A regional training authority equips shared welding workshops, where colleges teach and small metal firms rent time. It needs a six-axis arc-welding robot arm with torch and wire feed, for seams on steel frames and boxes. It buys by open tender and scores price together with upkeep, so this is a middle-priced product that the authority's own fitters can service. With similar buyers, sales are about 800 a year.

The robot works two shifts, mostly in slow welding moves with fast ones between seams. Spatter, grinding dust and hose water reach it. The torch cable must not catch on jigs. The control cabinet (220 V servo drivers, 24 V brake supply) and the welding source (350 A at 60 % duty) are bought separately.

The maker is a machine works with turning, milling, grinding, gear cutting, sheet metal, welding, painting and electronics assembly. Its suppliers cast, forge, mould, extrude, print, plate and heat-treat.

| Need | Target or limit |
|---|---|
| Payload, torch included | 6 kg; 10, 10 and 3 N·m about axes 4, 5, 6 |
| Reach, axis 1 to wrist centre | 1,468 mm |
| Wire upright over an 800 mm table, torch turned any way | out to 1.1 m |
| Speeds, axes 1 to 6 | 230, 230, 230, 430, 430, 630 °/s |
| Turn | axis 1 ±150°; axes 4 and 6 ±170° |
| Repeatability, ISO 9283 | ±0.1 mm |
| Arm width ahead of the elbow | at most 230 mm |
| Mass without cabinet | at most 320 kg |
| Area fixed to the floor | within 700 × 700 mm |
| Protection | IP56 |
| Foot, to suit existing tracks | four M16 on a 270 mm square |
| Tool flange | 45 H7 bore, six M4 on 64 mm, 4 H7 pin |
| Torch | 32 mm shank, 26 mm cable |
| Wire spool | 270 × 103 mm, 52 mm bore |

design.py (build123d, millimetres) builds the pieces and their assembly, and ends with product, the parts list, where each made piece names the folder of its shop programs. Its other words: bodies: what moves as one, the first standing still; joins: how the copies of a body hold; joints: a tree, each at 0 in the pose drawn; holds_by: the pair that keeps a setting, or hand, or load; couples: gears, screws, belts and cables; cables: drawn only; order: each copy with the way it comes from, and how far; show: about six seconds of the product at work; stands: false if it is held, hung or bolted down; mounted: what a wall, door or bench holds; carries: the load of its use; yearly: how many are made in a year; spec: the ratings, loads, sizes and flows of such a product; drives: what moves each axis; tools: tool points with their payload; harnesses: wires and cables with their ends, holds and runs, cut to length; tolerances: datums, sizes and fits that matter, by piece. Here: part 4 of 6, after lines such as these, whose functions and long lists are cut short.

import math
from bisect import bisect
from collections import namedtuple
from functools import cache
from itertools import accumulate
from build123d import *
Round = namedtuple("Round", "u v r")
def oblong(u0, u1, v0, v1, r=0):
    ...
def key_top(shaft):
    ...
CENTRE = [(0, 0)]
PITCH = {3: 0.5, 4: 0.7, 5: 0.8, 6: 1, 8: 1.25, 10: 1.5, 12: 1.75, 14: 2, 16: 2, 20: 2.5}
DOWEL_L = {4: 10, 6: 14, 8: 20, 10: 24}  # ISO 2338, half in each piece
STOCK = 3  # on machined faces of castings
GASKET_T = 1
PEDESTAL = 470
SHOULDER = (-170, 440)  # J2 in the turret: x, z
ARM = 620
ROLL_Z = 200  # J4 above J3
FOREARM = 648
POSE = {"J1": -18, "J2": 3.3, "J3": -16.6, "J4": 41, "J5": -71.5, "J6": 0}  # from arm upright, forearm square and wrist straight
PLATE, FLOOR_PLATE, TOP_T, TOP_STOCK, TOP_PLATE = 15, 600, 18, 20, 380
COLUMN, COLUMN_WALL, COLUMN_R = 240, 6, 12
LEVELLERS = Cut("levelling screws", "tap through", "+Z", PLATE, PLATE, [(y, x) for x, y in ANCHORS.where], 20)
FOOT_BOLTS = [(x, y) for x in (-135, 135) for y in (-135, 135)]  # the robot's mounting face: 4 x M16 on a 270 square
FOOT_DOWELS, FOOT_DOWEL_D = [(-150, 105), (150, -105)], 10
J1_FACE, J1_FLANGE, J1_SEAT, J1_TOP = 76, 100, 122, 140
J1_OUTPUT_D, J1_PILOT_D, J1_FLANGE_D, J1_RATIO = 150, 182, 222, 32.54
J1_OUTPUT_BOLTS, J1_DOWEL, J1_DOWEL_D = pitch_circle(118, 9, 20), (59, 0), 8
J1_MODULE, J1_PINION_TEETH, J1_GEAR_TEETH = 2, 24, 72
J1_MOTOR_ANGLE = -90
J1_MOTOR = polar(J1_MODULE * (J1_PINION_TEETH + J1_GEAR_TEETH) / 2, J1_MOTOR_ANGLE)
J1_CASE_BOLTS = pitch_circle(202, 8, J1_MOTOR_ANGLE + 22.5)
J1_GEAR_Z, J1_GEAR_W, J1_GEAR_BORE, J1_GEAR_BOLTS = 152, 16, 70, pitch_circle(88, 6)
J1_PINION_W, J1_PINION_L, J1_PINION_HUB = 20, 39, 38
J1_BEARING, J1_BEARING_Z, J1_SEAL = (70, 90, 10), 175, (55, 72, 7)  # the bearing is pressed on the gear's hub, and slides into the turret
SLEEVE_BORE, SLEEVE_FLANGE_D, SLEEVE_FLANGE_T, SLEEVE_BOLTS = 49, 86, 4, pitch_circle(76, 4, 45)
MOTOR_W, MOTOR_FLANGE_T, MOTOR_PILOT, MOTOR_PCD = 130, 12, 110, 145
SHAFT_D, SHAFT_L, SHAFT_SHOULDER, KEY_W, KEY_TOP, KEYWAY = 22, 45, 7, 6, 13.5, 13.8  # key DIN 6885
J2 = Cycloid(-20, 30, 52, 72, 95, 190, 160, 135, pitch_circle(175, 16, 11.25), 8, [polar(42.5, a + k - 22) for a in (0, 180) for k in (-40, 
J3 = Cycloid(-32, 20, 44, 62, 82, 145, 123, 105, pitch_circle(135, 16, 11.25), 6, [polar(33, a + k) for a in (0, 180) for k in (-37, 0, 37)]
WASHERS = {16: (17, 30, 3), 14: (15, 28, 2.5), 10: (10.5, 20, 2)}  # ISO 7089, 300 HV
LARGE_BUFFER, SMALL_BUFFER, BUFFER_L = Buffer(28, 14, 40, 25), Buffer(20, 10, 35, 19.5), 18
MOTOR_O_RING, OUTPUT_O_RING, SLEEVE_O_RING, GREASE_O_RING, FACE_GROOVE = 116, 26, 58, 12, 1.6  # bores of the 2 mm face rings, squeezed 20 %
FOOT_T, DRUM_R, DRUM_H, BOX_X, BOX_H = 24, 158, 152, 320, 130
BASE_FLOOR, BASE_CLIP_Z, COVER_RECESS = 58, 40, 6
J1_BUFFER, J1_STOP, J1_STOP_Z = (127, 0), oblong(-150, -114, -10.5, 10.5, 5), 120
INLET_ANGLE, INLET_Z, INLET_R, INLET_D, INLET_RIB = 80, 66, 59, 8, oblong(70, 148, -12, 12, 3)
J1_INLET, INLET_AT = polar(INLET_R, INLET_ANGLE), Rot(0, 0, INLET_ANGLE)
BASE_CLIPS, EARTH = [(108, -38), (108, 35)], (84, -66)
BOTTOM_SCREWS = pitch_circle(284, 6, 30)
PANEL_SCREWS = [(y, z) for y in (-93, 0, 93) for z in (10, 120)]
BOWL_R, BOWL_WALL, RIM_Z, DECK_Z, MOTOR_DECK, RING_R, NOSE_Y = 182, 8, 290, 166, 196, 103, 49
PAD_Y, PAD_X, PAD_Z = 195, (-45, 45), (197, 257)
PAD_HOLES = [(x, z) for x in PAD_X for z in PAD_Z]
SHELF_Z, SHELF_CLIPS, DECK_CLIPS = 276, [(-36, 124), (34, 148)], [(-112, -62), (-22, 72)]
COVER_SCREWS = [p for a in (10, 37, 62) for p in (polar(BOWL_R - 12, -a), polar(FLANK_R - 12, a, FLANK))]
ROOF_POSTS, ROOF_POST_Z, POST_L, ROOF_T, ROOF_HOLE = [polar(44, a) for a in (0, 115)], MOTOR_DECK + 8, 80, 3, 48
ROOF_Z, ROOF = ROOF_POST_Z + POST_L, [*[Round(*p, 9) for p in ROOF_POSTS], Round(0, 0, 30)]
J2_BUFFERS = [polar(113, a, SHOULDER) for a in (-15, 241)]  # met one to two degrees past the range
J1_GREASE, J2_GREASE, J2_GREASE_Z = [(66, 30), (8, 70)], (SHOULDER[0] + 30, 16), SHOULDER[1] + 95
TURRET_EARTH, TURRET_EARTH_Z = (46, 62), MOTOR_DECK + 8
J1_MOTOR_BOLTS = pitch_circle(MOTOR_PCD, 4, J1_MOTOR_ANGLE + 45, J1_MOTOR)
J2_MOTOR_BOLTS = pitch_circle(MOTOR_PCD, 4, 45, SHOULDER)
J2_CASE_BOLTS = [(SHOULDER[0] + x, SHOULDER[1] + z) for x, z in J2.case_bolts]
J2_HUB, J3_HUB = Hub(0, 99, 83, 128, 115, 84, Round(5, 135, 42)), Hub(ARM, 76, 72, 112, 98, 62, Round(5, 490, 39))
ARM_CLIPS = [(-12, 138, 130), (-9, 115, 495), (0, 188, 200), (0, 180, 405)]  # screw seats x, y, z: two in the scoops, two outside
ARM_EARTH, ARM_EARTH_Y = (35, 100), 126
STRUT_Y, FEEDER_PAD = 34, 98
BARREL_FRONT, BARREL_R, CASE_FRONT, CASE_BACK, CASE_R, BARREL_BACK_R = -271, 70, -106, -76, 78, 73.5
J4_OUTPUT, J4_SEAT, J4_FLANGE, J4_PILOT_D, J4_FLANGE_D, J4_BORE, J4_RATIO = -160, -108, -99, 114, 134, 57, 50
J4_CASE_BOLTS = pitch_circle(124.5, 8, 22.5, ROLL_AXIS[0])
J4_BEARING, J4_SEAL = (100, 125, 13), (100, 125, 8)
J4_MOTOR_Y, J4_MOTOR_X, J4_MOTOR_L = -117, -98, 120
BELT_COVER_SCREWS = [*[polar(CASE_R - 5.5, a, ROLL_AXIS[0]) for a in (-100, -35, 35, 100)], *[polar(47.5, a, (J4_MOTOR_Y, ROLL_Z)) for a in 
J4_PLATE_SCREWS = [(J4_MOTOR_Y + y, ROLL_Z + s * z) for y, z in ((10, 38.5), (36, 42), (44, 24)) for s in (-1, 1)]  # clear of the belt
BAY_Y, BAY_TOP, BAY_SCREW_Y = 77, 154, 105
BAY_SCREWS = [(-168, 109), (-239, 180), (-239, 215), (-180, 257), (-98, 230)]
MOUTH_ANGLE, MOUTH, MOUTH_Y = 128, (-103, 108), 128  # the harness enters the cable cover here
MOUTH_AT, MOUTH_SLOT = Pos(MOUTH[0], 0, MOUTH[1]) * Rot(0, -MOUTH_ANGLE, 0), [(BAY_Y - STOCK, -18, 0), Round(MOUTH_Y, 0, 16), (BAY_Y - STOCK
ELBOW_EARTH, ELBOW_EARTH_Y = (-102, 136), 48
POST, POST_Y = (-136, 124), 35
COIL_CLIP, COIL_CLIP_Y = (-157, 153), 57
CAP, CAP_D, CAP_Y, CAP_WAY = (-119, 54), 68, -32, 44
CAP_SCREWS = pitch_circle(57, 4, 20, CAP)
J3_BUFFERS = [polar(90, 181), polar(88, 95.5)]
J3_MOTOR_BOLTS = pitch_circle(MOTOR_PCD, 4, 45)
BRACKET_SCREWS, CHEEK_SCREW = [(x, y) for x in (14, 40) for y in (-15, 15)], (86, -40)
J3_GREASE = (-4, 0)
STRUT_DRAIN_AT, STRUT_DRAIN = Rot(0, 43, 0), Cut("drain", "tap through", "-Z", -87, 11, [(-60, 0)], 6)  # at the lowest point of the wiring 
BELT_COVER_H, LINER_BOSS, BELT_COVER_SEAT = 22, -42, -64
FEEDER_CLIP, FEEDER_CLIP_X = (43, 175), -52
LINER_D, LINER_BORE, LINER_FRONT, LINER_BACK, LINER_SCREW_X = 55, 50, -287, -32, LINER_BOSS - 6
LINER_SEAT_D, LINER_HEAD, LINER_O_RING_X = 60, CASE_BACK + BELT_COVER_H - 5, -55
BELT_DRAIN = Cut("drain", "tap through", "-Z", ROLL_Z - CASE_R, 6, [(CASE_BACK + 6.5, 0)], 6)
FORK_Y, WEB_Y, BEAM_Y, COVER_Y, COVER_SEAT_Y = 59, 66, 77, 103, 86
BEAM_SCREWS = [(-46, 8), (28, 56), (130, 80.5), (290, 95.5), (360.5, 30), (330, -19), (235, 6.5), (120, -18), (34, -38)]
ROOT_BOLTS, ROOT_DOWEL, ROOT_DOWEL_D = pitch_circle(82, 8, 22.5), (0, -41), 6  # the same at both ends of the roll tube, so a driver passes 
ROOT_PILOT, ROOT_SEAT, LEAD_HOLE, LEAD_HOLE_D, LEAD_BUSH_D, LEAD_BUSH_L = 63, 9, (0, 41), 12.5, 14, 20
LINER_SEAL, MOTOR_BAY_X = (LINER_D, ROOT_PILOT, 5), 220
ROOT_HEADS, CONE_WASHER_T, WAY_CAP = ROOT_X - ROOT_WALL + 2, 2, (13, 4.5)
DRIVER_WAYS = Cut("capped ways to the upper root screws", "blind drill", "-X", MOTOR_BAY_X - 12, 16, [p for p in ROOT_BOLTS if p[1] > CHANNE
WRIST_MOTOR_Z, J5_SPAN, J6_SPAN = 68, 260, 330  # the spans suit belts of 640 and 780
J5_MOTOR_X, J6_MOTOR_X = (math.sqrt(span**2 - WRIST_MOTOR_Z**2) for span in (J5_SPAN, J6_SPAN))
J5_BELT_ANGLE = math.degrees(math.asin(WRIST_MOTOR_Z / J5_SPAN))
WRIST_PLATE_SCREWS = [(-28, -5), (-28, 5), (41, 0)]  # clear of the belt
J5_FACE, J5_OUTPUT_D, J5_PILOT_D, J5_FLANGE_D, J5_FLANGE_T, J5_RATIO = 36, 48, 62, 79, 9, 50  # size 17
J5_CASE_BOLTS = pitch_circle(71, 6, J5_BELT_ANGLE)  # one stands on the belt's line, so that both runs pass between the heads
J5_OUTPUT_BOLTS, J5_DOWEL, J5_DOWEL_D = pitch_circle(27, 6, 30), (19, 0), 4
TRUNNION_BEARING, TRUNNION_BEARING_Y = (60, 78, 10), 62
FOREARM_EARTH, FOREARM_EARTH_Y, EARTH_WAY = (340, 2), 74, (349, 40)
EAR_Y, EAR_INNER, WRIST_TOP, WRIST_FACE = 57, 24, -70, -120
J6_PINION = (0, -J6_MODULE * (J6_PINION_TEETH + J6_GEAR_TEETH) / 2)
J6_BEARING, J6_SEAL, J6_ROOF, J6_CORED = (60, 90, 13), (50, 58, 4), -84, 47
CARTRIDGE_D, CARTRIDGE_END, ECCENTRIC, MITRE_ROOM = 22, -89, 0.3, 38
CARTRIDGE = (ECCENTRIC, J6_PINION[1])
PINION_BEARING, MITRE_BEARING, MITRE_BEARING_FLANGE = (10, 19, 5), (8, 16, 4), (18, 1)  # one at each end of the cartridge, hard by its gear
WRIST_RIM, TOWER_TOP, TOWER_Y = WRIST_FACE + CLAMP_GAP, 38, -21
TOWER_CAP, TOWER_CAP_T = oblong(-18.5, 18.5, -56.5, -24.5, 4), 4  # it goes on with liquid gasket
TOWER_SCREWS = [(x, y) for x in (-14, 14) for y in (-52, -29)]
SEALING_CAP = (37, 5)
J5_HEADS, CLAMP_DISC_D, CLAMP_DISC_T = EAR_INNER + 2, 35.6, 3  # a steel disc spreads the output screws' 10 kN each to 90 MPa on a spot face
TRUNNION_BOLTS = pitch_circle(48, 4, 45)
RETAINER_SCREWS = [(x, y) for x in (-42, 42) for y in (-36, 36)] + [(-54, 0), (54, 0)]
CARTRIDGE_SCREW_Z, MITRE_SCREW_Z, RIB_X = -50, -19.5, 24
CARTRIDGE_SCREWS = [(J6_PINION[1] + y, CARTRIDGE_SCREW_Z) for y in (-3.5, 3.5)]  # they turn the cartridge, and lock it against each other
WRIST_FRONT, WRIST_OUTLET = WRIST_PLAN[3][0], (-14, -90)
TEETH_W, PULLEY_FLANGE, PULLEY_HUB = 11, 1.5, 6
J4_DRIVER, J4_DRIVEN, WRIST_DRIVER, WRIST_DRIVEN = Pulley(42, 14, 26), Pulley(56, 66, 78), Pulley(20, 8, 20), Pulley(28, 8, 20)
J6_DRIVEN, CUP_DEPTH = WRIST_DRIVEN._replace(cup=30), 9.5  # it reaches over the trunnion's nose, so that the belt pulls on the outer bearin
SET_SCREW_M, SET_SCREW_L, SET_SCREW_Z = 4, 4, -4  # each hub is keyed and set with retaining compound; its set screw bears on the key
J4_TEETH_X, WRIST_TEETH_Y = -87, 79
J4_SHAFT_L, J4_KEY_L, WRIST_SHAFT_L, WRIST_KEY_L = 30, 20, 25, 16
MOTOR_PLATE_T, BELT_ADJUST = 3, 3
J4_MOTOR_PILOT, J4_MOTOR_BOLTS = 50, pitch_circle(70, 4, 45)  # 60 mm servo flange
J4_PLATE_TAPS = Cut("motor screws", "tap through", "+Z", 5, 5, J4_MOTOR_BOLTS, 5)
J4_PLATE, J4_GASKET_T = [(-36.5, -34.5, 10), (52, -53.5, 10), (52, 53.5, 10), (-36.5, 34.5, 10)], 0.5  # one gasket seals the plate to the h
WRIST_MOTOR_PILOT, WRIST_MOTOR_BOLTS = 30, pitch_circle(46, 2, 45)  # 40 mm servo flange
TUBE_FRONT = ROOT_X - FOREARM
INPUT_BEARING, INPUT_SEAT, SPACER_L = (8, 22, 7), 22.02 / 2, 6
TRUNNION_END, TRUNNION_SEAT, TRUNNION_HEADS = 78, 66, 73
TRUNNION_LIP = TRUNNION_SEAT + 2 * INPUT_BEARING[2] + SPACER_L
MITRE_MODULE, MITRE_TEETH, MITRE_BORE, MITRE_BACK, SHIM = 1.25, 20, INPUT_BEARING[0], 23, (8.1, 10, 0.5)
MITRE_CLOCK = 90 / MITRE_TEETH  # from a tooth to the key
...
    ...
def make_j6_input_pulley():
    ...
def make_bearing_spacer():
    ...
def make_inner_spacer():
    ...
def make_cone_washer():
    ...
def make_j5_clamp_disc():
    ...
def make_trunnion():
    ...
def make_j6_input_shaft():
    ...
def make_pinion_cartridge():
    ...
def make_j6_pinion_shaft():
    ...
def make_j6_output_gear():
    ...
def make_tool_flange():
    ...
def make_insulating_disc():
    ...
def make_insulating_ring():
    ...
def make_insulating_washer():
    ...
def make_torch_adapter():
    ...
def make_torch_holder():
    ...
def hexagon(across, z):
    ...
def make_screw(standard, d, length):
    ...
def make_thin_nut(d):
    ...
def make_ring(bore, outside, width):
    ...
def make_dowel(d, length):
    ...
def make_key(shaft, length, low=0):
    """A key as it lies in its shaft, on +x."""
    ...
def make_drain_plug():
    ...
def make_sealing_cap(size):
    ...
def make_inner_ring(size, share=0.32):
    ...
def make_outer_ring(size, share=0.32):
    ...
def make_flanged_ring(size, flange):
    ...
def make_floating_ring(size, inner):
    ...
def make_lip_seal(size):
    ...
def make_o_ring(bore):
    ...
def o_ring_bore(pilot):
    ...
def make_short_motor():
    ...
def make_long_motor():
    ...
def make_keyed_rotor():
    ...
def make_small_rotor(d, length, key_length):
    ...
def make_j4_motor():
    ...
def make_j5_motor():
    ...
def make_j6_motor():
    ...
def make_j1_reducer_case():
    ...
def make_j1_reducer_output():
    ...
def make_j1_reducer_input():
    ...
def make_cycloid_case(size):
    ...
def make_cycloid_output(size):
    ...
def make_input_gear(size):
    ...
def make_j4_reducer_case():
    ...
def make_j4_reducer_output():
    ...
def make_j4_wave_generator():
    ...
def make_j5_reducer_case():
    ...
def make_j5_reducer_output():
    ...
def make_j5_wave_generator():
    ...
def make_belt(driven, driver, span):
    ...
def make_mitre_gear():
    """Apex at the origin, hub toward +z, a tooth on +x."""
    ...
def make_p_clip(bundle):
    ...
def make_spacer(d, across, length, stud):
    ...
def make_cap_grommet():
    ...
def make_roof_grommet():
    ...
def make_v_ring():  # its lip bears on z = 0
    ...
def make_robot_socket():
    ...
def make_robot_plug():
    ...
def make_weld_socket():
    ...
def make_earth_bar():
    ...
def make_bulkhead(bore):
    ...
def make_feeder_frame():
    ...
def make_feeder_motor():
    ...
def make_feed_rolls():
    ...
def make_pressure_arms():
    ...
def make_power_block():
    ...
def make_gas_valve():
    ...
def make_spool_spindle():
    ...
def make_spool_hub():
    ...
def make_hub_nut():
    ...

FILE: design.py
def make_wire_spool():
    r, w = SPOOL_D / 2, SPOOL_W
    side = [(SPOOL_BORE / 2, 0), (38, 0), (38, 16), (62, 16), (62, 0), (66, 0), (66, 4), (r - 4, 4), (r - 4, 0), (r, 0), (r, 7), (92, 7)]
    with BuildPart() as spool:
        revolve(profile(side + [(u, w - v) for u, v in side[::-1]]), Axis.Z)
        with PolarLocations(0, 24):
            add([prism(oblong(64, r - 2, -1, 1), "Z", z, z + 4) for z in (0.5, w - 4.5)])
        with PolarLocations(0, 6, 8.2):
            add([prism(oblong(36, 64, -1.5, 1.5), "Z", z, z + 16) for z in (1, w - 17)])
    return spool.part


def make_bend_guard(points, d0, d1, stud, eye=False):
    """The conduit's tapered rubber end, along a curve, with its screwed nipple."""
    path = Edge.make_spline([Vector(p) for p in points], tangents=[Vector(0, 0, 1), Vector(points[-1]) - Vector(points[-2])])
    with BuildPart() as guard:
        loft([Face(Wire.make_circle((d0 + (d1 - d0) * (k / 6) ** 2) / 2, Plane(path @ (k / 6), x_dir=(path % (k / 6)).cross(Vector(0, -1, 0)), z_dir=path % (k / 6)))) for k in range(7)])
        extrude(sketch([Round(0, 0, 8)]), stud, dir=(0, 0, -1))
        if eye:
            extrude(sketch(HANGING_EYE, "Y"), 2.5, both=True)
            holes("Y", [EYE_HOLE], EYE_D, -3, 3)
    return guard.part


def make_torch_body():
    with BuildPart() as body:
        revolve(profile([(0, TORCH_TOP), (15.5, TORCH_TOP), (15.5, -194), (TORCH_D / 2 - 0.01, -195), (TORCH_D / 2 - 0.01, -262), (23, -262, 2), (23, -305, 3), (19, -310), (20, -324), (13, SENSOR_END), (0, SENSOR_END)]), Axis.Z)
        add(prism([(-20, -326, 0), (-17, -319, 0), (-31, -298, 8), (-31, -268, 4), (-20, -268, 0), (-20, -260, 0), (-39, -260, 10), (-39, -302, 14)], "Y", -7, 7))  # current strap across the shock sensor
        add(prism(oblong(0.01 - TORCH_KEY / 2, TORCH_KEY / 2 - 0.01, -20, -14), "Z", -262, CLAMP_Z[0] + TORCH_KEY))
    return body.part


def make_neck_nut():
    with BuildPart() as nut:
        revolve(profile([(0, NECK_START), (11, NECK_START), (11, SENSOR_END), (0, SENSOR_END)]), Axis.Z)
        extrude(hexagon(28, NECK_START + 2), 28, dir=(0, 0, 1))
    return nut.part


NECK_END = Pos(NECK_R, 0, NECK_START - NECK_STRAIGHT) * Rot(0, -NECK_ANGLE, 0) * Pos(-NECK_R, 0, -NECK_OUT)


def make_torch_neck():
    top = NECK_START - NECK_STRAIGHT
    with BuildPart() as neck:
        for d, mode in ((NECK_D, Mode.ADD), (5, Mode.SUBTRACT)):
            add(rod("Z", (0, 0), d, top, NECK_START), mode=mode)
            revolve(sketch([Round(0, 0, d / 2)], "Z", top), Axis((NECK_R, 0, top), (0, -1, 0)), NECK_ANGLE, mode=mode)
            add(NECK_END * rod("Z", (0, 0), d, 0, NECK_OUT), mode=mode)
    return neck.part


def make_gas_nozzle():
    with BuildPart() as nozzle:
        revolve(profile([(6.5, -NOZZLE_L), (8, -NOZZLE_L), (10, 20 - NOZZLE_L), (10, 0), (6, 0), (6, -8), (8.5, -10), (8.5, 20 - NOZZLE_L)]), Axis.Z)
    return nozzle.part


def make_contact_tip():
    with BuildPart() as tip:
        revolve(profile([(0.7, -NOZZLE_L - 2), (2, -NOZZLE_L - 2), (4, 12 - NOZZLE_L), (4, -38), (5.5, -38), (5.5, 0), (0.7, 0)]), Axis.Z)
    return tip.part


# ================================================================ places
WORLD = Location()
BASE = Pos(0, 0, PEDESTAL)
TURRET = BASE * Rot(0, 0, POSE["J1"])
LOWER = TURRET * Pos(SHOULDER[0], 0, SHOULDER[1]) * Rot(0, POSE["J2"], 0)
ELBOW = LOWER * Pos(0, 0, ARM) * Rot(0, POSE["J3"], 0)
FORE = ELBOW * Pos(-FOREARM, 0, ROLL_Z) * Rot(POSE["J4"], 0, 0)
WRIST = FORE * Rot(0, POSE["J5"] + 90, 0)
TOOL = WRIST * Rot(0, 0, POSE["J6"])
FLIP = Rot(180, 0, 0)

J1_MOTOR_AT = TURRET * Pos(*J1_MOTOR, MOTOR_DECK) * Rot(0, 0, J1_MOTOR_ANGLE + 180) * FLIP
J1_PINION_AT = TURRET * Pos(*J1_MOTOR, MOTOR_DECK - SHAFT_SHOULDER - J1_PINION_L) * Rot(0, 0, J1_MOTOR_ANGLE + 180 / J1_PINION_TEETH)
J1_ROTOR_AT = J1_PINION_AT * Pos(0, 0, J1_PINION_L + SHAFT_SHOULDER) * FLIP
J2_AXIS, J2_OUTPUT_AT = TURRET * seat("+Y", 0, *SHOULDER), LOWER * seat("+Y", 0)
J3_AXIS, J3_OUTPUT_AT = ELBOW * seat("+Y", 0), LOWER * seat("+Y", 0, 0, ARM)
J2_MOTOR_AT, J3_MOTOR_AT = J2_AXIS * Pos(0, 0, J2.motor), J3_AXIS * Pos(0, 0, J3.motor) * Rot(0, 0, 180)
J4_AXIS, TUBE_AT = ELBOW * seat("+X", 0, 0, ROLL_Z), FORE * seat("+X", FOREARM)
J4_MOTOR_AT = J4_AXIS * Pos(J4_MOTOR_Y, 0, J4_MOTOR_X)
J5_AXIS, J6_SIDE, TRUNNION_AT = FORE * seat("+Y", 0), FORE * seat("-Y", 0), WRIST * seat("-Y", 0)
J5_MOTOR_AT = FORE * seat("+Y", WEB_Y, J5_MOTOR_X, WRIST_MOTOR_Z)
J6_MOTOR_AT = FORE * seat("-Y", -WEB_Y, J6_MOTOR_X, WRIST_MOTOR_Z) * Rot(0, 0, 180)
J4_DRIVER_AT, J4_DRIVEN_AT = J4_AXIS * Pos(J4_MOTOR_Y, 0, J4_TEETH_X + TEETH_W) * FLIP, J4_AXIS * Pos(0, 0, J4_TEETH_X)
WRIST_DRIVERS_AT = [motor * Pos(0, 0, WRIST_TEETH_Y - WEB_Y) for motor in (J5_MOTOR_AT, J6_MOTOR_AT)]
WRIST_DRIVEN_AT = [axis * Pos(0, 0, WRIST_TEETH_Y + TEETH_W) * FLIP for axis in (J5_AXIS, TRUNNION_AT)]
PINION_AXIS = WRIST * Pos(*J6_PINION)
MITRE_SHAFTS = [TRUNNION_AT * Pos(0, 0, -J6_PINION[1]), PINION_AXIS * Rot(0, 180, 0)]  # apex; x toward the key
INPUT_BEARINGS_AT = [TRUNNION_AT * Pos(0, 0, z) for z in (TRUNNION_SEAT, TRUNNION_LIP - INPUT_BEARING[2])]
SPOOL_AXIS = TURRET * seat("-Y", SPOOL_Y, *SPOOL)
BOARD_PLACE, EARTH_BAR_AT = BASE * seat("-X", HATCH_IN - BOARD_SPACER, *BOARD_AT), BASE * seat("-X", PANEL_IN, *EARTH_BAR)
SPOOL_END_AT, FEEDER_END_AT = TURRET * Pos(*CONDUIT, MAST_TOP), ELBOW * Pos(FEEDER_INLET, 0, ROLL_Z) * Rot(0, 90, 0)
NECK_AT = TOOL * Rot(0, 0, NECK_TURN)


def seats(frame, up, level, points):
    return [frame * seat(up, level, *p) for p in points]


def raised(places, z):
    return [p * Pos(0, 0, z) for p in places]


BUFFERS = {  # body, size, places
    "J1": ("turret", LARGE_BUFFER, seats(TURRET, "-Z", J1_SEAT, [J1_BUFFER])),
    "J2": ("turret", LARGE_BUFFER, seats(TURRET, "+Y", J2.seat, J2_BUFFERS)),
    "J3": ("elbow", SMALL_BUFFER, seats(ELBOW, "+Y", STRUT_Y - 2, J3_BUFFERS)),
}
Dowels = namedtuple("Dowels", "body pressed_into d places")
DOWELS = {  # the places lie in the joint's face
    "foot": Dowels("base", "Top plate", FOOT_DOWEL_D, seats(BASE, "+Z", 0, FOOT_DOWELS)),
    "J1": Dowels("base", "J1 reducer output", J1_DOWEL_D, seats(BASE, "-Z", J1_FACE, [J1_DOWEL])),
    "J2": Dowels("lower arm", "J2 reducer output", J2.dowel_d, seats(LOWER, "+Y", J2.face, [J2.dowel])),
    "J3": Dowels("lower arm", "J3 reducer output", J3.dowel_d, seats(LOWER * Pos(0, 0, ARM), "+Y", J3.face, [J3.dowel])),
    "J4": Dowels("forearm", "Roll tube", ROOT_DOWEL_D, seats(TUBE_AT, "+Z", J4_OUTPUT, [ROOT_DOWEL])),
    "root": Dowels("forearm", "Roll tube", ROOT_DOWEL_D, seats(TUBE_AT, "-Z", TUBE_FRONT, [ROOT_DOWEL])),
    "J5": Dowels("wrist", "Wrist housing", J5_DOWEL_D, seats(WRIST, "+Y", J5_FACE, [J5_DOWEL])),
    "holder": Dowels("flange", "Torch adapter", HOLDER_DOWEL_D, seats(TOOL, "-Y", ADAPTER_FLAT, HOLDER_DOWELS)),
}
WASHERS_AT = {
    16: seats(BASE, "+Z", FOOT_T - 2, FOOT_BOLTS),
    **{size.output_m: seats(LOWER * Pos(0, 0, hub.z), "+Y", hub.floor, size.output_bolts) for hub, size in ((J2_HUB, J2), (J3_HUB, J3))},
}
CONE_WASHERS_AT = seats(FORE, "-X", ROOT_HEADS, ROOT_BOLTS)
POSTS_AT = [ELBOW * seat("+Y", POST_Y, *POST), *seats(TURRET, "+Z", ROOF_POST_Z, ROOF_POSTS)]

DRAIN_PLUGS_AT = [frame * seat(cut.up, cut.at + 0.5, *cut.where[0]) for frame, cut in ((ELBOW * STRUT_DRAIN_AT, STRUT_DRAIN), (ELBOW, BELT_DRAIN))]
TORCH_BUSHES_AT, FEEDER_BUSHES_AT = seats(TOOL, "-Z", CLAMP_RING_Z, TOOL_BOLTS), seats(ELBOW, "-Z", FEEDER_PAD - INSULATOR_T, FEEDER_SCREWS)
CLIPS = {  # body, bundle, place
    "base": ("base", BASE_BUNDLE, BASE * seat("-Z", BASE_CLIP_Z, *BASE_CLIPS[0]) * Rot(0, 0, 180)),
    "shelf": ("turret", BASE_BUNDLE, TURRET * Pos(*SHELF_CLIPS[0], SHELF_Z) * Rot(0, 0, -48)),
    "J2 scoop": ("lower arm", ARM_BUNDLE, LOWER * Pos(*ARM_CLIPS[0]) * seat("+Y", 0) * Rot(0, 0, -90)),
    "J3 scoop": ("lower arm", ARM_BUNDLE, LOWER * Pos(*ARM_CLIPS[1]) * seat("+Y", 0) * Rot(0, 0, -90)),
    "post": ("elbow", ARM_BUNDLE, ELBOW * seat("+Y", POST_Y + POST_L, *POST) * Rot(0, 0, -MOUTH_ANGLE)),
    "weld base": ("base", WELD_BUNDLE, BASE * seat("-Z", BASE_CLIP_Z, *BASE_CLIPS[1])),
    "weld shelf": ("turret", WELD_BUNDLE, TURRET * Pos(*SHELF_CLIPS[1], SHELF_Z) * Rot(0, 0, 130)),
    "weld low": ("lower arm", WELD_BUNDLE, LOWER * Pos(*ARM_CLIPS[2]) * seat("+Y", 0) * Rot(0, 0, -90)),
    "weld high": ("lower arm", WELD_BUNDLE, LOWER * Pos(*ARM_CLIPS[3]) * seat("+Y", 0) * Rot(0, 0, -38)),
    "weld feeder": ("elbow", WELD_BUNDLE, ELBOW * seat("+X", FEEDER_CLIP_X, *FEEDER_CLIP) * Rot(0, 0, 180)),
    "deck": ("turret", LEAD_BUNDLE, TURRET * Pos(*DECK_CLIPS[0], MOTOR_DECK + 4) * Rot(0, 0, 50)),
    "gear case": ("turret", LEAD_BUNDLE, TURRET * Pos(*DECK_CLIPS[1], MOTOR_DECK + 4)),
    "coil": ("elbow", COIL_BUNDLE, ELBOW * seat("+Y", COIL_CLIP_Y, *COIL_CLIP) * Rot(0, 0, 68)),
}

EARTHS = {  # casting, and the lug's seat, with x the way of its lead
    "base": ("Base-1", BASE * seat("-Z", BASE_CLIP_Z, *EARTH) * Rot(0, 0, -11)),
    "turret": ("Turret-1", TURRET * Pos(*TURRET_EARTH, TURRET_EARTH_Z) * Rot(0, 0, 140)),
    "lower arm": ("Lower arm-1", LOWER * seat("+Y", ARM_EARTH_Y, *ARM_EARTH) * Rot(0, 0, -92)),
    "elbow": ("Elbow housing-1", ELBOW * seat("+Y", ELBOW_EARTH_Y, *ELBOW_EARTH) * Rot(0, 0, -150)),
    "forearm": ("Forearm-1", FORE * seat("+Y", FOREARM_EARTH_Y, *FOREARM_EARTH) * Rot(0, 0, -80)),
}

Screws = namedtuple("Screws", "body d length places standard", defaults=("ISO4762",))
BUTTON, GRUB = "ISO7380", "ISO4026"


def set_screw(body, wheel, bore, z=SET_SCREW_Z):
    return Screws(body, SET_SCREW_M, SET_SCREW_L, [wheel * seat("+X", key_top(bore) + SET_SCREW_L, 0, z)], GRUB)


def on_washers(body, d, length):
    return Screws(body, d, length, raised(WASHERS_AT[d], WASHERS[d][2]))


SCREWS = {  # class 12.9 on the reducers and stops, else 8.8 or better; all but the earth and levelling screws are set with medium thread locker
    "levelling": Screws("base", 20, 20, seats(WORLD, "+Z", 20, LEVELLERS.where), "ISO4017"),
    "foot": on_washers("base", 16, 45),
    "bottom cover": Screws("base", 5, 10, seats(BASE, "-Z", COVER_RECESS - SHEET, BOTTOM_SCREWS), BUTTON),
    "connector plate": Screws("base", 5, 12, seats(BASE, "+X", PANEL_OUT, PANEL_SCREWS)),
    "sockets": Screws("base", 4, 8, seats(BASE, "+X", PANEL_OUT + 4, ROBOT_SOCKET_SCREWS + WELD_SOCKET_SCREWS), BUTTON),
    "hatch": Screws("base", 4, 8, seats(BASE, "+X", HATCH_IN + HATCH_T, HATCH_SCREWS), BUTTON),
    "earth bar": Screws("base", 4, 12, seats(BASE, "-X", PANEL_IN - EARTH_BAR_SIZE[2], EARTH_BAR_SCREWS)),
    "board": Screws("base", 3, 6, seats(BOARD_PLACE, "+Z", BOARD_T, BOARD_HOLES)),
    "J1 output": Screws("base", 10, 35, seats(BASE, "-Z", BASE_FLOOR, J1_OUTPUT_BOLTS)),
    "sleeve": Screws("base", 4, 12, seats(BASE, "-Z", J1_FACE - SLEEVE_FLANGE_T, SLEEVE_BOLTS)),
    "J1 grease": Screws("base", 12, 10, [BASE * INLET_AT * seat("+X", DRUM_R - 1, 0, INLET_Z)], GRUB),
    "centre gear": Screws("J1 input", 5, 25, seats(TURRET, "+Z", J1_GEAR_Z + J1_GEAR_W, J1_GEAR_BOLTS)),
    "J1 case": Screws("turret", 10, 40, seats(TURRET, "-Z", J1_FLANGE, J1_CASE_BOLTS)),
    "J1 pinion": Screws("J1 rotor", 6, 16, seats(J1_PINION_AT, "-Z", -MOTOR_PLATE_T, CENTRE)),
    "J1 motor": Screws("turret", 8, 25, seats(TURRET, "+Z", MOTOR_DECK + MOTOR_FLANGE_T, J1_MOTOR_BOLTS)),
    "turret grease": Screws("turret", 8, 8, [*seats(TURRET, "+Z", MOTOR_DECK + STOCK, J1_GREASE), TURRET * Pos(*J2_GREASE, J2_GREASE_Z)], GRUB),
    "turret cover": Screws("turret", 5, 10, seats(TURRET, "+Z", RIM_Z + SHEET, COVER_SCREWS), BUTTON),
    "roof": Screws("turret", 6, 12, seats(TURRET, "+Z", ROOF_Z + ROOF_T, ROOF_POSTS)),
    "far pads": Screws("turret", 8, 10, seats(TURRET, "+Y", PAD_Y, PAD_HOLES)),
    "J2 case": Screws("turret", J2.case_m, 35, seats(TURRET, "+Y", J2.flange, J2_CASE_BOLTS)),
    "J2 input": Screws("J2 rotor", 6, 75, seats(J2_AXIS, "+Z", J2.face - 8, CENTRE)),
    "J2 motor": Screws("turret", 8, 25, seats(TURRET, "-Y", J2.motor - MOTOR_FLANGE_T, J2_MOTOR_BOLTS)),
    "J2 output": on_washers("lower arm", J2.output_m, 40),
    "J3 output": on_washers("lower arm", J3.output_m, 35),
    "arm grease": Screws("lower arm", 8, 8, [LOWER * seat("+Y", hub.floor + 2, 0, hub.z) for hub in (J2_HUB, J3_HUB)], GRUB),
    "J3 case": Screws("elbow", J3.case_m, 30, seats(ELBOW, "+Y", J3.flange, J3.case_bolts)),
    "J3 input": Screws("J3 rotor", 6, 75, seats(J3_AXIS, "+Z", J3.face - 8, CENTRE)),
    "J3 motor": Screws("elbow", 8, 25, seats(ELBOW, "-Y", J3.motor - MOTOR_FLANGE_T, J3_MOTOR_BOLTS)),
    "J3 grease": Screws("elbow", 8, 8, seats(ELBOW, "+X", 75, [J3_GREASE]), GRUB),
    "roll tube": Screws("forearm", 5, 16, seats(TUBE_AT, "-Z", J4_OUTPUT - 8, ROOT_BOLTS)),
    "J4 case": Screws("elbow", 5, 20, seats(ELBOW, "+X", J4_FLANGE, J4_CASE_BOLTS)),
    "J4 plate": Screws("elbow", 5, 12, seats(ELBOW, "+X", J4_MOTOR_X + J4_GASKET_T + J4_PLATE_TAPS.depth, J4_PLATE_SCREWS)),
    "J4 motor": Screws("elbow", 5, 12, seats(J4_MOTOR_AT, "-Z", -7, J4_MOTOR_BOLTS)),
    "J4 driver": set_screw("J4 rotor", J4_DRIVER_AT, J4_DRIVER.bore),
    "J4 driven": set_screw("J4 input", J4_DRIVEN_AT, J4_DRIVEN.bore),
    "belt cover": Screws("elbow", 4, 20, seats(ELBOW, "+X", BELT_COVER_SEAT, BELT_COVER_SCREWS)),
    "liner": Screws("elbow", 6, 10, seats(ELBOW, "+Z", ROLL_Z + LINER_D / 2 + 10, [(LINER_SCREW_X, 0)]), GRUB),
    "cable cover": Screws("elbow", 5, 40, seats(ELBOW, "+Y", BAY_SCREW_Y, BAY_SCREWS)),
    "cable cap": Screws("elbow", 4, 8, seats(ELBOW, "-Y", CAP_Y - SHEET, CAP_SCREWS), BUTTON),
    "root": Screws("forearm", 6, 30, raised(CONE_WASHERS_AT, CONE_WASHER_T)),
    **{f"{axis} {name}": screws for axis, motor, driver, driven, up, s in zip(("J5", "J6"), (J5_MOTOR_AT, J6_MOTOR_AT), WRIST_DRIVERS_AT, WRIST_DRIVEN_AT, ("+Y", "-Y"), (1, -1)) for name, screws in {
        "motor": Screws("forearm", 4, 10, seats(motor, "+Z", MOTOR_PLATE_T, WRIST_MOTOR_BOLTS)),
        "plate": Screws("forearm", 4, 10, seats(motor, "+Z", MOTOR_PLATE_T, WRIST_PLATE_SCREWS)),
        "driver": set_screw(f"{axis} rotor", driver, WRIST_DRIVER.bore),
        "driven": set_screw(f"{axis} input", driven, WRIST_DRIVEN.bore),
        "cover": Screws("forearm", 4, 16, seats(FORE, up, s * COVER_SEAT_Y, BEAM_SCREWS))}.items()},
    "J5 case": Screws("forearm", 4, 16, seats(FORE, "+Y", WEB_Y + J5_FLANGE_T, J5_CASE_BOLTS)),
    "J5 output": Screws("wrist", 5, 20, seats(WRIST, "-Y", J5_HEADS - CLAMP_DISC_T, J5_OUTPUT_BOLTS)),
    "trunnion": Screws("wrist", 4, 25, seats(TRUNNION_AT, "+Z", TRUNNION_HEADS, TRUNNION_BOLTS)),
    "input mitre": set_screw("J6 input", MITRE_SHAFTS[0], MITRE_BORE, -MITRE_SCREW_Z),
    "trunnion plug": Screws("wrist", 6, 6, seats(TRUNNION_AT, "+X", 29, [TRUNNION_PLUG]), GRUB),
    "pinion mitre": set_screw("J6 pinion", MITRE_SHAFTS[1], MITRE_BORE, -MITRE_SCREW_Z),
    "cartridge": Screws("wrist", 4, 10, seats(WRIST, "-X", ECCENTRIC - CARTRIDGE_R + CARTRIDGE_FLAT - 10, CARTRIDGE_SCREWS), GRUB),
    "wrist grease": Screws("wrist", 8, 8, [WRIST * seat("-X", -42, J6_PINION[1], MITRE_SCREW_Z), WRIST * seat("-X", WRIST_FRONT + 1, *WRIST_OUTLET)], GRUB),
    "tower cap": Screws("wrist", 3, 10, seats(WRIST, "+Z", TOWER_TOP + TOWER_CAP_T, TOWER_SCREWS)),
    "retainer": Screws("wrist", 4, 12, seats(WRIST, "-Z", WRIST_FACE - RETAINER_T, RETAINER_SCREWS)),
    "flange": Screws("flange", 3, 16, seats(TOOL, "-Z", FLANGE_HEADS, FLANGE_BOLTS)),
    "adapter": Screws("flange", 4, 35, raised(TORCH_BUSHES_AT, CLAMP_RING_T)),
    "holder": Screws("flange", 5, 25, seats(TOOL, "-Y", HOLDER_BACK, HOLDER_SCREWS)),
    "torch clamp": Screws("flange", 5, 40, seats(TOOL, "+X", HOLDER_X, [CLAMP_SCREW])),
    "feeder bracket": Screws("elbow", 6, 16, seats(ELBOW, "+Z", FEEDER_Z, BRACKET_SCREWS)),
    "cheek": Screws("elbow", 6, 16, seats(ELBOW, "-Y", J3.motor - FEEDER_BRACKET_T, [CHEEK_SCREW])),
    "feeder": Screws("elbow", 6, 25, raised(FEEDER_BUSHES_AT, FEEDER_WASHER[2])),
    "spool bracket": Screws("turret", 8, 16, seats(TURRET, "-Y", SPOOL_Y, PAD_HOLES), BUTTON),
    "spindle": Screws("turret", 6, 16, seats(TURRET, "+Y", -PAD_Y, HUB_SCREWS)),
    **{f"{axis} buffers": Screws(body, size.m, size.screw, raised(places, BUFFER_L)) for axis, (body, size, places) in BUFFERS.items()},
    **{f"{name} clip": Screws(body, 6, 12, [place * Pos(0, 0, CLIP_T)]) for name, (body, _, place) in CLIPS.items()},
    **{f"{body} earth": Screws(body, 6, 10, [place * Pos(0, 0, LUG_T + LOCK_WASHER[2])]) for body, (_, place) in EARTHS.items()},
}


def screws(d, length, standard="ISO4762"):
    return [place * make_screw(standard, d, length) for s in SCREWS.values() if (s.d, s.length, s.standard) == (d, length, standard) for place in s.places]


def washers(d):
    return [place * make_ring(*WASHERS[d]) for place in WASHERS_AT[d]]


def clips(bundle):
    return [place * make_p_clip(bundle) for _, d, place in CLIPS.values() if d == bundle]


def dowels(d):
    return [place * make_dowel(d, DOWEL_L[d]) for s in DOWELS.values() if s.d == d for place in raised(s.places, -DOWEL_L[d] / 2)]


def buffers(size):
    return [place * make_ring(size.m + 0.5, size.d, BUFFER_L) for _, s, places in BUFFERS.values() if s == size for place in places]


def panel(at):
    return BASE * seat("+X", PANEL_OUT, *at)


if __name__ == "__main__":
    gusset, short_motor, keyed_rotor, beam_gasket, wrist_plate = make_gusset(), make_short_motor(), make_keyed_rotor(), make_beam_gasket(), make_wrist_motor_plate()
    motor_pulley, mitre_gear, mitre_key = make_wrist_motor_pulley(), make_mitre_gear(), make_key(MITRE_BORE, MITRE_KEY_L)
    wrist_rotor = make_small_rotor(WRIST_DRIVER.bore, WRIST_SHAFT_L, WRIST_KEY_L)
    insulating_washer, cone_washer, way_cap = make_insulating_washer(), make_cone_washer(), make_sealing_cap(WAY_CAP)
    assembly = Compound(children=[
        WORLD * make_floor_plate(),  # Floor plate-1
        Pos(0, 0, PLATE) * make_column(),  # Column-1
        *[Rot(0, 0, 90 * k) * Pos(COLUMN / 2, 0, PLATE) * Rot(90, 0, 0) * gusset for k in range(4)],  # Gusset
        Pos(0, 0, PEDESTAL - TOP_T) * make_top_plate(),  # Top plate-1
        BASE * make_base(),  # Base-1
        BASE * Pos(0, 0, COVER_RECESS - SHEET) * make_bottom_cover(),  # Bottom cover-1
        BASE * make_connector_gasket(),  # Connector gasket-1
        BASE * make_connector_plate(),  # Connector plate-1
        EARTH_BAR_AT * make_earth_bar(),  # Earth bar-1
        BASE * make_cable_bulkhead(),  # Cable bulkhead-1
        panel(ROBOT_SOCKET) * make_robot_socket(),  # Robot socket-1
        panel(ROBOT_SOCKET) * make_robot_plug(),  # Robot plug-1
        panel(WELD_SOCKET) * make_weld_socket(),  # Welding socket-1
        panel(GAS_INLET) * make_bulkhead(6),  # Gas inlet-1
        panel(FEEDER_SOCKET) * make_bulkhead(9),  # Feeder socket-1
        *[p * make_thin_nut(12) for p in seats(BASE, "-X", PANEL_IN, [GAS_INLET, FEEDER_SOCKET])],  # Bulkhead nut
        BASE * make_hatch_gasket(),  # Hatch gasket-1
        BASE * make_battery_hatch(),  # Battery hatch-1
        *[p * make_spacer(3, 5.5, BOARD_SPACER, HATCH_T) for p in seats(BASE, "-X", HATCH_IN, BOARD_POSTS)],  # Board spacer
        BOARD_PLACE * make_battery_board(),  # Battery board-1
        *[p * Pos(0, 0, LUG_T) * make_ring(*LOCK_WASHER) for _, p in EARTHS.values()],  # Earth lock washer
        TURRET * make_j1_reducer_case(),  # J1 reducer case-1
        BASE * make_j1_reducer_output(),  # J1 reducer output-1
        TURRET * make_j1_reducer_input(),  # J1 reducer input-1
        TURRET * Pos(0, 0, J1_SEAT + 5) * make_o_ring(o_ring_bore(J1_PILOT_D)),  # J1 O-ring-1
        BASE * Pos(0, 0, J1_FACE + FACE_GROOVE / 2) * make_o_ring(SLEEVE_O_RING),  # Sleeve O-ring-1
        BASE * Pos(*J1_INLET, J1_FACE - FACE_GROOVE / 2) * make_o_ring(GREASE_O_RING),  # Grease O-ring-1
        BASE * make_cable_sleeve(),  # Cable sleeve-1
        BASE * make_cable_guide(),  # Cable guide-1
        BASE * Pos(0, 0, ROOF_Z) * make_v_ring(),  # Guide V-ring-1
        TURRET * Pos(0, 0, ROOF_Z) * make_guide_roof(),  # Guide roof-1
        TURRET * Pos(0, 0, ROOF_Z) * make_roof_grommet(),  # Roof grommet-1
        TURRET * Pos(0, 0, J1_GEAR_Z) * make_j1_centre_gear(),  # J1 centre gear-1
        TURRET * Pos(0, 0, J1_BEARING_Z) * make_floating_ring(J1_BEARING, inner=True),  # Centre bearing inner ring-1
        TURRET * Pos(0, 0, J1_BEARING_Z) * make_floating_ring(J1_BEARING, inner=False),  # Centre bearing outer ring-1
        TURRET * Pos(0, 0, J1_BEARING_Z + J1_BEARING[2] + 1 + J1_SEAL[2]) * FLIP * make_lip_seal(J1_SEAL),  # J1 lip seal-1
        TURRET * make_turret(),  # Turret-1
        TURRET * Pos(0, 0, RIM_Z) * make_turret_cover(),  # Turret cover-1
        *[p * short_motor for p in (J1_MOTOR_AT, J3_MOTOR_AT)],  # Servo motor 1 kW
        *[p * keyed_rotor for p in (J1_ROTOR_AT, J3_AXIS * Pos(0, 0, J3.motor))],  # Rotor 1 kW
        *[p * Pos(0, 0, -FACE_GROOVE / 2) * make_o_ring(MOTOR_O_RING) for p in (J1_MOTOR_AT, J2_MOTOR_AT, J3_MOTOR_AT)],  # Motor O-ring
        J1_PINION_AT * make_j1_pinion(),  # J1 pinion-1
        J1_PINION_AT * Pos(0, 0, -MOTOR_PLATE_T) * make_pinion_washer(),  # Pinion washer-1
        J2_MOTOR_AT * make_long_motor(),  # J2 motor-1
        J2_MOTOR_AT * keyed_rotor,  # J2 rotor-1
        J2_AXIS * make_cycloid_case(J2),  # J2 reducer case-1
        J2_OUTPUT_AT * make_cycloid_output(J2),  # J2 reducer output-1
        J2_AXIS * make_input_gear(J2),  # J2 input gear-1
        J2_AXIS * Pos(0, 0, J2.seat - 5) * make_o_ring(o_ring_bore(J2.pilot_d)),  # J2 O-ring-1
        *[p * Pos(0, 0, size.face - FACE_GROOVE / 2) * make_o_ring(OUTPUT_O_RING) for p, size in ((J2_OUTPUT_AT, J2), (J3_OUTPUT_AT, J3))],  # Output O-ring
        LOWER * make_lower_arm(),  # Lower arm-1
        J3_AXIS * make_cycloid_case(J3),  # J3 reducer case-1
        J3_OUTPUT_AT * make_cycloid_output(J3),  # J3 reducer output-1
        J3_AXIS * make_input_gear(J3),  # J3 input gear-1
        J3_AXIS * Pos(0, 0, J3.seat - 5) * make_o_ring(o_ring_bore(J3.pilot_d)),  # J3 O-ring-1
        ELBOW * make_elbow_housing(),  # Elbow housing-1
        ELBOW * make_cable_cover(),  # Cable cover-1
        ELBOW * MOUTH_AT * make_mouth_seal(),  # Mouth seal-1
        ELBOW * make_j4_belt_cover(),  # J4 belt cover-1
        *[p * make_drain_plug() for p in DRAIN_PLUGS_AT],  # Drain plug
        ELBOW * make_cap_gasket(),  # Cap gasket-1
        ELBOW * make_cable_cap(),  # Cable cap-1
        ELBOW * seat("-Y", CAP_Y, *CAP) * make_cap_grommet(),  # Cap grommet-1
        *[p * make_spacer(6, 10, POST_L, 10) for p in POSTS_AT],  # Clip post
        J4_AXIS * make_j4_reducer_case(),  # J4 reducer case-1
        TUBE_AT * make_j4_reducer_output(),  # J4 reducer output-1
        J4_AXIS * make_j4_wave_generator(),  # J4 wave generator-1
        TUBE_AT * make_roll_tube(),  # Roll tube-1
        TUBE_AT * Pos(*LEAD_HOLE, TUBE_FRONT) * make_ring(COIL_BUNDLE, LEAD_BUSH_D + 0.4, LEAD_BUSH_L),  # Lead bush-1
        J4_AXIS * Pos(0, 0, BARREL_FRONT + 1 + J4_SEAL[2]) * make_inner_ring(J4_BEARING),  # Roll bearing inner ring-1
        J4_AXIS * Pos(0, 0, BARREL_FRONT + 1 + J4_SEAL[2]) * make_outer_ring(J4_BEARING),  # Roll bearing outer ring-1
        J4_AXIS * Pos(0, 0, BARREL_FRONT + 0.5) * make_lip_seal(J4_SEAL),  # J4 lip seal-1
        J4_AXIS * make_bore_liner(),  # Bore liner-1
        J4_AXIS * Pos(0, 0, LINER_O_RING_X) * make_o_ring(o_ring_bore(LINER_SEAT_D)),  # Liner O-ring-1
        TUBE_AT * Pos(0, 0, TUBE_FRONT - ROOT_SEAT) * make_lip_seal(LINER_SEAL),  # Liner lip seal-1
        J4_MOTOR_AT * make_j4_motor_gasket(),  # J4 motor gasket-1
        J4_MOTOR_AT * Pos(0, 0, J4_GASKET_T) * make_j4_motor_plate(),  # J4 motor plate-1
        J4_MOTOR_AT * make_j4_motor(),  # J4 motor-1
        J4_MOTOR_AT * make_small_rotor(J4_DRIVER.bore, J4_SHAFT_L, J4_KEY_L),  # J4 rotor-1
        J4_DRIVER_AT * make_j4_motor_pulley(),  # J4 motor pulley-1
        J4_DRIVEN_AT * make_j4_reducer_pulley(),  # J4 reducer pulley-1

        J4_DRIVEN_AT * Pos(0, 0, 1) * Rot(0, 0, 180) * make_belt(J4_DRIVEN, J4_DRIVER, -J4_MOTOR_Y),  # J4 belt-1
        FORE * make_forearm(),  # Forearm-1
        *[p * cone_washer for p in CONE_WASHERS_AT],  # Cone washer
        *[p * way_cap for p in seats(FORE, "+X", MOTOR_BAY_X - 7, DRIVER_WAYS.where)],  # Way cap
        FORE * make_j5_belt_cover(),  # J5 belt cover-1
        FORE * make_j6_belt_cover(),  # J6 belt cover-1
        *[FORE * Pos(0, y, 0) * beam_gasket for y in (BEAM_Y, -BEAM_Y - GASKET_T)],  # Beam gasket
        *[p * wrist_plate for p in (J5_MOTOR_AT, J6_MOTOR_AT)],  # Wrist motor plate
        J5_MOTOR_AT * make_j5_motor(),  # J5 motor-1
        J5_MOTOR_AT * wrist_rotor,  # J5 rotor-1
        J6_MOTOR_AT * make_j6_motor(),  # J6 motor-1
        J6_MOTOR_AT * wrist_rotor,  # J6 rotor-1
        *[p * motor_pulley for p in WRIST_DRIVERS_AT],  # Wrist motor pulley
        WRIST_DRIVEN_AT[0] * make_wrist_input_pulley(),  # Wrist input pulley-1
        WRIST_DRIVEN_AT[1] * make_j6_input_pulley(),  # J6 input pulley-1
        J5_AXIS * Pos(0, 0, WRIST_TEETH_Y + 1) * Rot(0, 0, -J5_BELT_ANGLE) * make_belt(WRIST_DRIVEN, WRIST_DRIVER, J5_SPAN),  # J5 belt-1
        J6_SIDE * Pos(0, 0, WRIST_TEETH_Y + 1) * Rot(0, 0, math.degrees(math.asin(WRIST_MOTOR_Z / J6_SPAN))) * make_belt(WRIST_DRIVEN, WRIST_DRIVER, J6_SPAN),  # J6 belt-1
        J5_AXIS * make_j5_reducer_case(),  # J5 reducer case-1
        WRIST * seat("+Y", 0) * make_j5_reducer_output(),  # J5 reducer output-1
        J5_AXIS * make_j5_wave_generator(),  # J5 wave generator-1
        WRIST * make_wrist_housing(),  # Wrist housing-1
        WRIST * seat("-Y", J5_HEADS) * make_j5_clamp_disc(),  # J5 clamp disc-1
        TRUNNION_AT * make_trunnion(),  # Trunnion-1
        J6_SIDE * Pos(0, 0, TRUNNION_BEARING_Y) * make_inner_ring(TRUNNION_BEARING),  # Trunnion bearing inner ring-1
        J6_SIDE * Pos(0, 0, TRUNNION_BEARING_Y) * make_outer_ring(TRUNNION_BEARING),  # Trunnion bearing outer ring-1
        TRUNNION_AT * make_j6_input_shaft(),  # J6 input shaft-1
        *[p * make_inner_ring(INPUT_BEARING, 0.5) for p in INPUT_BEARINGS_AT],  # Input bearing inner ring
        *[p * make_outer_ring(INPUT_BEARING, 0.5) for p in INPUT_BEARINGS_AT],  # Input bearing outer ring
        TRUNNION_AT * Pos(0, 0, TRUNNION_SEAT + INPUT_BEARING[2]) * make_bearing_spacer(),  # Bearing spacer-1
        TRUNNION_AT * Pos(0, 0, TRUNNION_SEAT + INPUT_BEARING[2]) * make_inner_spacer(),  # Inner spacer-1
        TRUNNION_AT * Pos(0, 0, PULLEY_KEY_Z) * make_key(J6_DRIVEN.bore, PULLEY_KEY_L),  # Pulley key-1
        *[p * mitre_key for p in raised(MITRE_SHAFTS, MITRE_KEY_Z)],  # Mitre key
        *[p * make_ring(*SHIM) for p in raised(MITRE_SHAFTS, MITRE_BACK)],  # Mitre shim
        *[p * Rot(0, 0, -MITRE_CLOCK) * mitre_gear for p in MITRE_SHAFTS],  # Mitre gear
        WRIST * Pos(*CARTRIDGE) * make_pinion_cartridge(),  # Pinion cartridge-1
        PINION_AXIS * Pos(0, 0, CARTRIDGE_END) * make_floating_ring(PINION_BEARING, inner=True),  # Pinion bearing inner ring-1
        PINION_AXIS * Pos(0, 0, CARTRIDGE_END) * make_floating_ring(PINION_BEARING, inner=False),  # Pinion bearing outer ring-1
        PINION_AXIS * Pos(0, 0, MITRE_BEARING_Z) * make_inner_ring(MITRE_BEARING),  # Mitre bearing inner ring-1
        PINION_AXIS * Pos(0, 0, MITRE_BEARING_Z) * make_flanged_ring(MITRE_BEARING, MITRE_BEARING_FLANGE),  # Mitre bearing outer ring-1
        WRIST * Pos(0, 0, TOWER_TOP) * make_tower_cap(),  # Tower cap-1
        WRIST * seat("-Y", TOWER_Y - 1) * make_sealing_cap(SEALING_CAP),  # Sealing cap-1
        PINION_AXIS * Rot(0, 0, -90) * make_j6_pinion_shaft(),  # J6 pinion shaft-1
        TOOL * make_j6_output_gear(),  # J6 output gear-1
        WRIST * Pos(0, 0, J6_ROOF + J6_SEAL[2]) * FLIP * make_lip_seal(J6_SEAL),  # J6 lip seal-1
        WRIST * Pos(0, 0, WRIST_FACE) * make_inner_ring(J6_BEARING, 0.5),  # Crossed roller inner ring-1
        WRIST * Pos(0, 0, WRIST_FACE) * make_outer_ring(J6_BEARING, 0.5),  # Crossed roller outer ring-1
        WRIST * Pos(0, 0, WRIST_FACE - RETAINER_T) * make_bearing_retainer(),  # Bearing retainer-1
        TOOL * make_tool_flange(),  # Tool flange-1
        TOOL * make_insulating_disc(),  # Insulating disc-1
        TOOL * Pos(*TOOL_PIN, FLANGE_Z - (INSULATOR_T + TOOL_PIN_L) / 2) * make_dowel(TOOL_PIN_D, TOOL_PIN_L),  # Tool pin-1
        *[p * FLIP * make_ring(*TORCH_BUSH) for p in TORCH_BUSHES_AT],  # Torch insulating bush
        TOOL * make_insulating_ring(),  # Insulating ring-1
        TOOL * Pos(0, 0, CLAMP_RING_Z - CLAMP_RING_T) * make_torch_clamp_ring(),  # Torch clamp ring-1
        TOOL * make_torch_adapter(),  # Torch adapter-1
        TOOL * make_torch_holder(),  # Torch holder-1
        TOOL * make_torch_body(),  # Torch body-1
        TOOL * make_neck_nut(),  # Neck nut-1
        NECK_AT * make_torch_neck(),  # Torch neck-1
        NECK_AT * NECK_END * make_gas_nozzle(),  # Gas nozzle-1
        NECK_AT * NECK_END * make_contact_tip(),  # Contact tip-1
        ELBOW * make_feeder_bracket(),  # Feeder bracket-1
        ELBOW * make_feeder_insulator(),  # Feeder insulator-1
        *[p * FLIP * make_ring(*FEEDER_BUSH) for p in FEEDER_BUSHES_AT],  # Feeder insulating bush
        *[p * FLIP * insulating_washer for p in FEEDER_BUSHES_AT],  # Insulating washer
        *[p * make_ring(*FEEDER_WASHER) for p in FEEDER_BUSHES_AT],  # Large washer M6
        ELBOW * make_feeder_frame(),  # Feeder frame-1
        ELBOW * make_feeder_motor(),  # Feeder motor-1
        ELBOW * make_feed_rolls(),  # Feed rolls-1
        ELBOW * make_pressure_arms(),  # Pressure arms-1
        ELBOW * make_power_block(),  # Power block-1
        ELBOW * make_gas_valve(),  # Gas valve-1
        TURRET * make_spool_bracket(),  # Spool bracket-1
        SPOOL_AXIS * make_spool_guard(),  # Spool guard-1
        SPOOL_AXIS * make_spool_spindle(),  # Spool spindle-1
        SPOOL_AXIS * make_spool_hub(),  # Spool hub-1
        SPOOL_AXIS * Pos(0, 0, HUB_FACE) * make_wire_spool(),  # Wire spool-1
        SPOOL_AXIS * Pos(0, 0, HUB_FACE + SPOOL_W) * make_hub_nut(),  # Hub nut-1
        SPOOL_END_AT * make_bend_guard(SPOOL_END, 32, 17, CONDUIT_STUDS["spool"], eye=True),  # Conduit spool end-1
        SPOOL_END_AT * seat("-Z", -SPOOL_BRACKET_T) * make_thin_nut(16),  # Conduit lock nut-1
        FEEDER_END_AT * make_bend_guard(FEEDER_END, 32, 17, CONDUIT_STUDS["feeder"]),  # Conduit feeder end-1
        *buffers(LARGE_BUFFER),  # Large stop buffer
        *buffers(SMALL_BUFFER),  # Stop buffer
        *dowels(4),  # Dowel 4x10
        *dowels(6),  # Dowel 6x14
        *dowels(8),  # Dowel 8x20
        *dowels(10),  # Dowel 10x24
        *washers(10),  # Hardened washer M10
        *washers(14),  # Hardened washer M14
        *washers(16),  # Hardened washer M16
        *clips(BASE_BUNDLE),  # Base harness clip
        *clips(ARM_BUNDLE),  # Arm harness clip
        *clips(WELD_BUNDLE),  # Welding cable clip
        *clips(LEAD_BUNDLE),  # Lead clip
        *clips(COIL_BUNDLE),  # Coil clip
        *screws(3, 6),  # Cap screw M3x6
        *screws(3, 10),  # Cap screw M3x10
        *screws(3, 16),  # Cap screw M3x16
        *screws(4, 10),  # Cap screw M4x10
        *screws(4, 12),  # Cap screw M4x12
        *screws(4, 16),  # Cap screw M4x16
        *screws(4, 20),  # Cap screw M4x20
        *screws(4, 25),  # Cap screw M4x25
        *screws(4, 35),  # Cap screw M4x35
        *screws(5, 12),  # Cap screw M5x12
        *screws(5, 16),  # Cap screw M5x16
        *screws(5, 20),  # Cap screw M5x20
        *screws(5, 25),  # Cap screw M5x25
        *screws(5, 40),  # Cap screw M5x40
        *screws(6, 10),  # Cap screw M6x10
        *screws(6, 12),  # Cap screw M6x12
        *screws(6, 16),  # Cap screw M6x16
        *screws(6, 25),  # Cap screw M6x25
        *screws(6, 30),  # Cap screw M6x30
        *screws(6, 75),  # Cap screw M6x75
        *screws(8, 10),  # Cap screw M8x10
        *screws(8, 25),  # Cap screw M8x25
        *screws(8, 35),  # Cap screw M8x35
        *screws(10, 35),  # Cap screw M10x35
        *screws(10, 40),  # Cap screw M10x40
        *screws(14, 40),  # Cap screw M14x40
        *screws(16, 45),  # Cap screw M16x45
        *screws(20, 20, "ISO4017"),  # Levelling screw M20x20
        *screws(4, 4, GRUB),  # Set screw M4x4
        *screws(4, 10, GRUB),  # Set screw M4x10
        *screws(6, 6, GRUB),  # Set screw M6x6
        *screws(6, 10, GRUB),  # Set screw M6x10
        *screws(8, 8, GRUB),  # Set screw M8x8
        *screws(12, 10, GRUB),  # Set screw M12x10
        *screws(4, 8, BUTTON),  # Button screw M4x8
        *screws(5, 10, BUTTON),  # Button screw M5x10
        *screws(8, 16, BUTTON),  # Button screw M8x16
    ])


# ================================================================ product
def at(frame, x=0, y=0, z=0):
    return [round(v, 3) for v in (frame * Pos(x, y, z)).position]


def along(frame, x=0, y=0, z=0):
    return [round(v, 7) for v in (frame * Pos(x, y, z)).position - frame.position]


def numbered(piece, *numbers):
    return [f"{piece}-{n}" for n in numbers]


def every(piece, places):
    return numbered(piece, *range(1, len(places) + 1))


def one(*pieces):
    return [p if p.rpartition("-")[2].isdigit() or p[0] == "@" else f"{p}-1" for p in pieces]


def screw_piece(s):
    return {"ISO4762": "Cap screw", BUTTON: "Button screw", GRUB: "Set screw", "ISO4017": "Levelling screw"}[s.standard] + f" M{s.d}x{s.length}"


def copy_names(sets):
    """Numbers the copies of each piece through a table of (piece, how many)."""
    names, count = {}, {}
    for key, (piece, many) in sets.items():
        first = count.get(piece, 0)
        names[key], count[piece] = numbered(piece, *range(first + 1, first + many + 1)), first + many
    return names


SCREW_COPIES = copy_names({key: (screw_piece(s), len(s.places)) for key, s in SCREWS.items()})
BUFFER_PIECES = {LARGE_BUFFER: "Large stop buffer", SMALL_BUFFER: "Stop buffer"}
BUFFER_COPIES = copy_names({axis: (BUFFER_PIECES[size], len(places)) for axis, (_, size, places) in BUFFERS.items()})
DOWEL_COPIES = copy_names({key: (f"Dowel {s.d}x{DOWEL_L[s.d]}", len(s.places)) for key, s in DOWELS.items()})
CLIP_PIECES = {BASE_BUNDLE: "Base harness clip", ARM_BUNDLE: "Arm harness clip", WELD_BUNDLE: "Welding cable clip", LEAD_BUNDLE: "Lead clip", COIL_BUNDLE: "Coil clip"}
CLIP_COPIES = copy_names({key: (CLIP_PIECES[bundle], 1) for key, (_, bundle, _) in CLIPS.items()})
WASHER_COPIES = copy_names({body: ("Earth lock washer", 1) for body in EARTHS})
BLUE, NAVY, BLACK = "#1e9be6 paint", "#27388f paint", "#1d1f21 paint"
S235, DC01, C45, CRMO, MNCR = "mild steel S235", "steel DC01", "steel C45", "alloy steel 42CrMo4", "case-hardening steel 16MnCr5"
IRON, A356, AL6061 = "ductile iron", "aluminium A356", "aluminium 6061-T6"


def made(material, finish, *names):
    return {n: {"folder": n.lower().replace(" ", "_"), "material": material, "finish": finish} for n in names}


def bought(what, parts):
    """The pieces of one bought unit, from {piece: (finish, grams, threads ...)}."""
    return {n: {"bought": what, "finish": finish, "grams": grams, **({"threads": threads} if threads else {})} for n, (finish, grams, *threads) in parts.items()}


def threads(d, centres, start, end, up="Z", male=False, pitch=None):
    return [{"male": male, "d": d, "pitch": pitch or PITCH[d], "from": list(spot(up, start, *p)), "to": list(spot(up, end, *p))} for p in centres]


def bearing(name, what, grams):
    return bought(what, {f"{name} inner ring": ("steel", 0.4 * grams), f"{name} outer ring": ("steel", 0.6 * grams)})


def rubber(what, grams):
    return {"bought": what, "material": "rubber NBR", "finish": "black rubber", "grams": grams}


SERVO = "AC servo motor 220 V {}, 3000 rpm (6000 peak up to 400 W, 4500 above), with keyed shaft, 24 V brake and 17-bit absolute encoder"
SEALED_SERVO = SERVO + ", rated with its shaft oil seal"  # these shafts stand in the reducers' grease
PIECES = {
    **made(S235, NAVY, "Floor plate", "Column", "Gusset", "Top plate"),
    **made(IRON, BLUE, "Base", "Turret"),
    **made(A356, BLUE, "Lower arm", "Elbow housing", "Cable cover", "J4 belt cover", "Forearm", "J5 belt cover", "J6 belt cover", "Wrist housing"),
    **made(DC01, BLACK, "Bottom cover", "Turret cover", "Cable cap", "Guide roof"),
    **made(S235, BLACK, "Feeder bracket", "Spool bracket"),
    **made(S235, BLUE, "Tower cap"),
    **made(S235, "zinc steel", "Connector plate", "Battery hatch", "J4 motor plate", "Wrist motor plate", "Pinion washer", "Torch clamp ring"),
    **made(S235, "blackened steel", "Bearing retainer"),
    **made("rubber NBR", "black rubber", "Connector gasket", "Hatch gasket", "Beam gasket", "Cap gasket", "J4 motor gasket", "Mouth seal", "Cable bulkhead"),
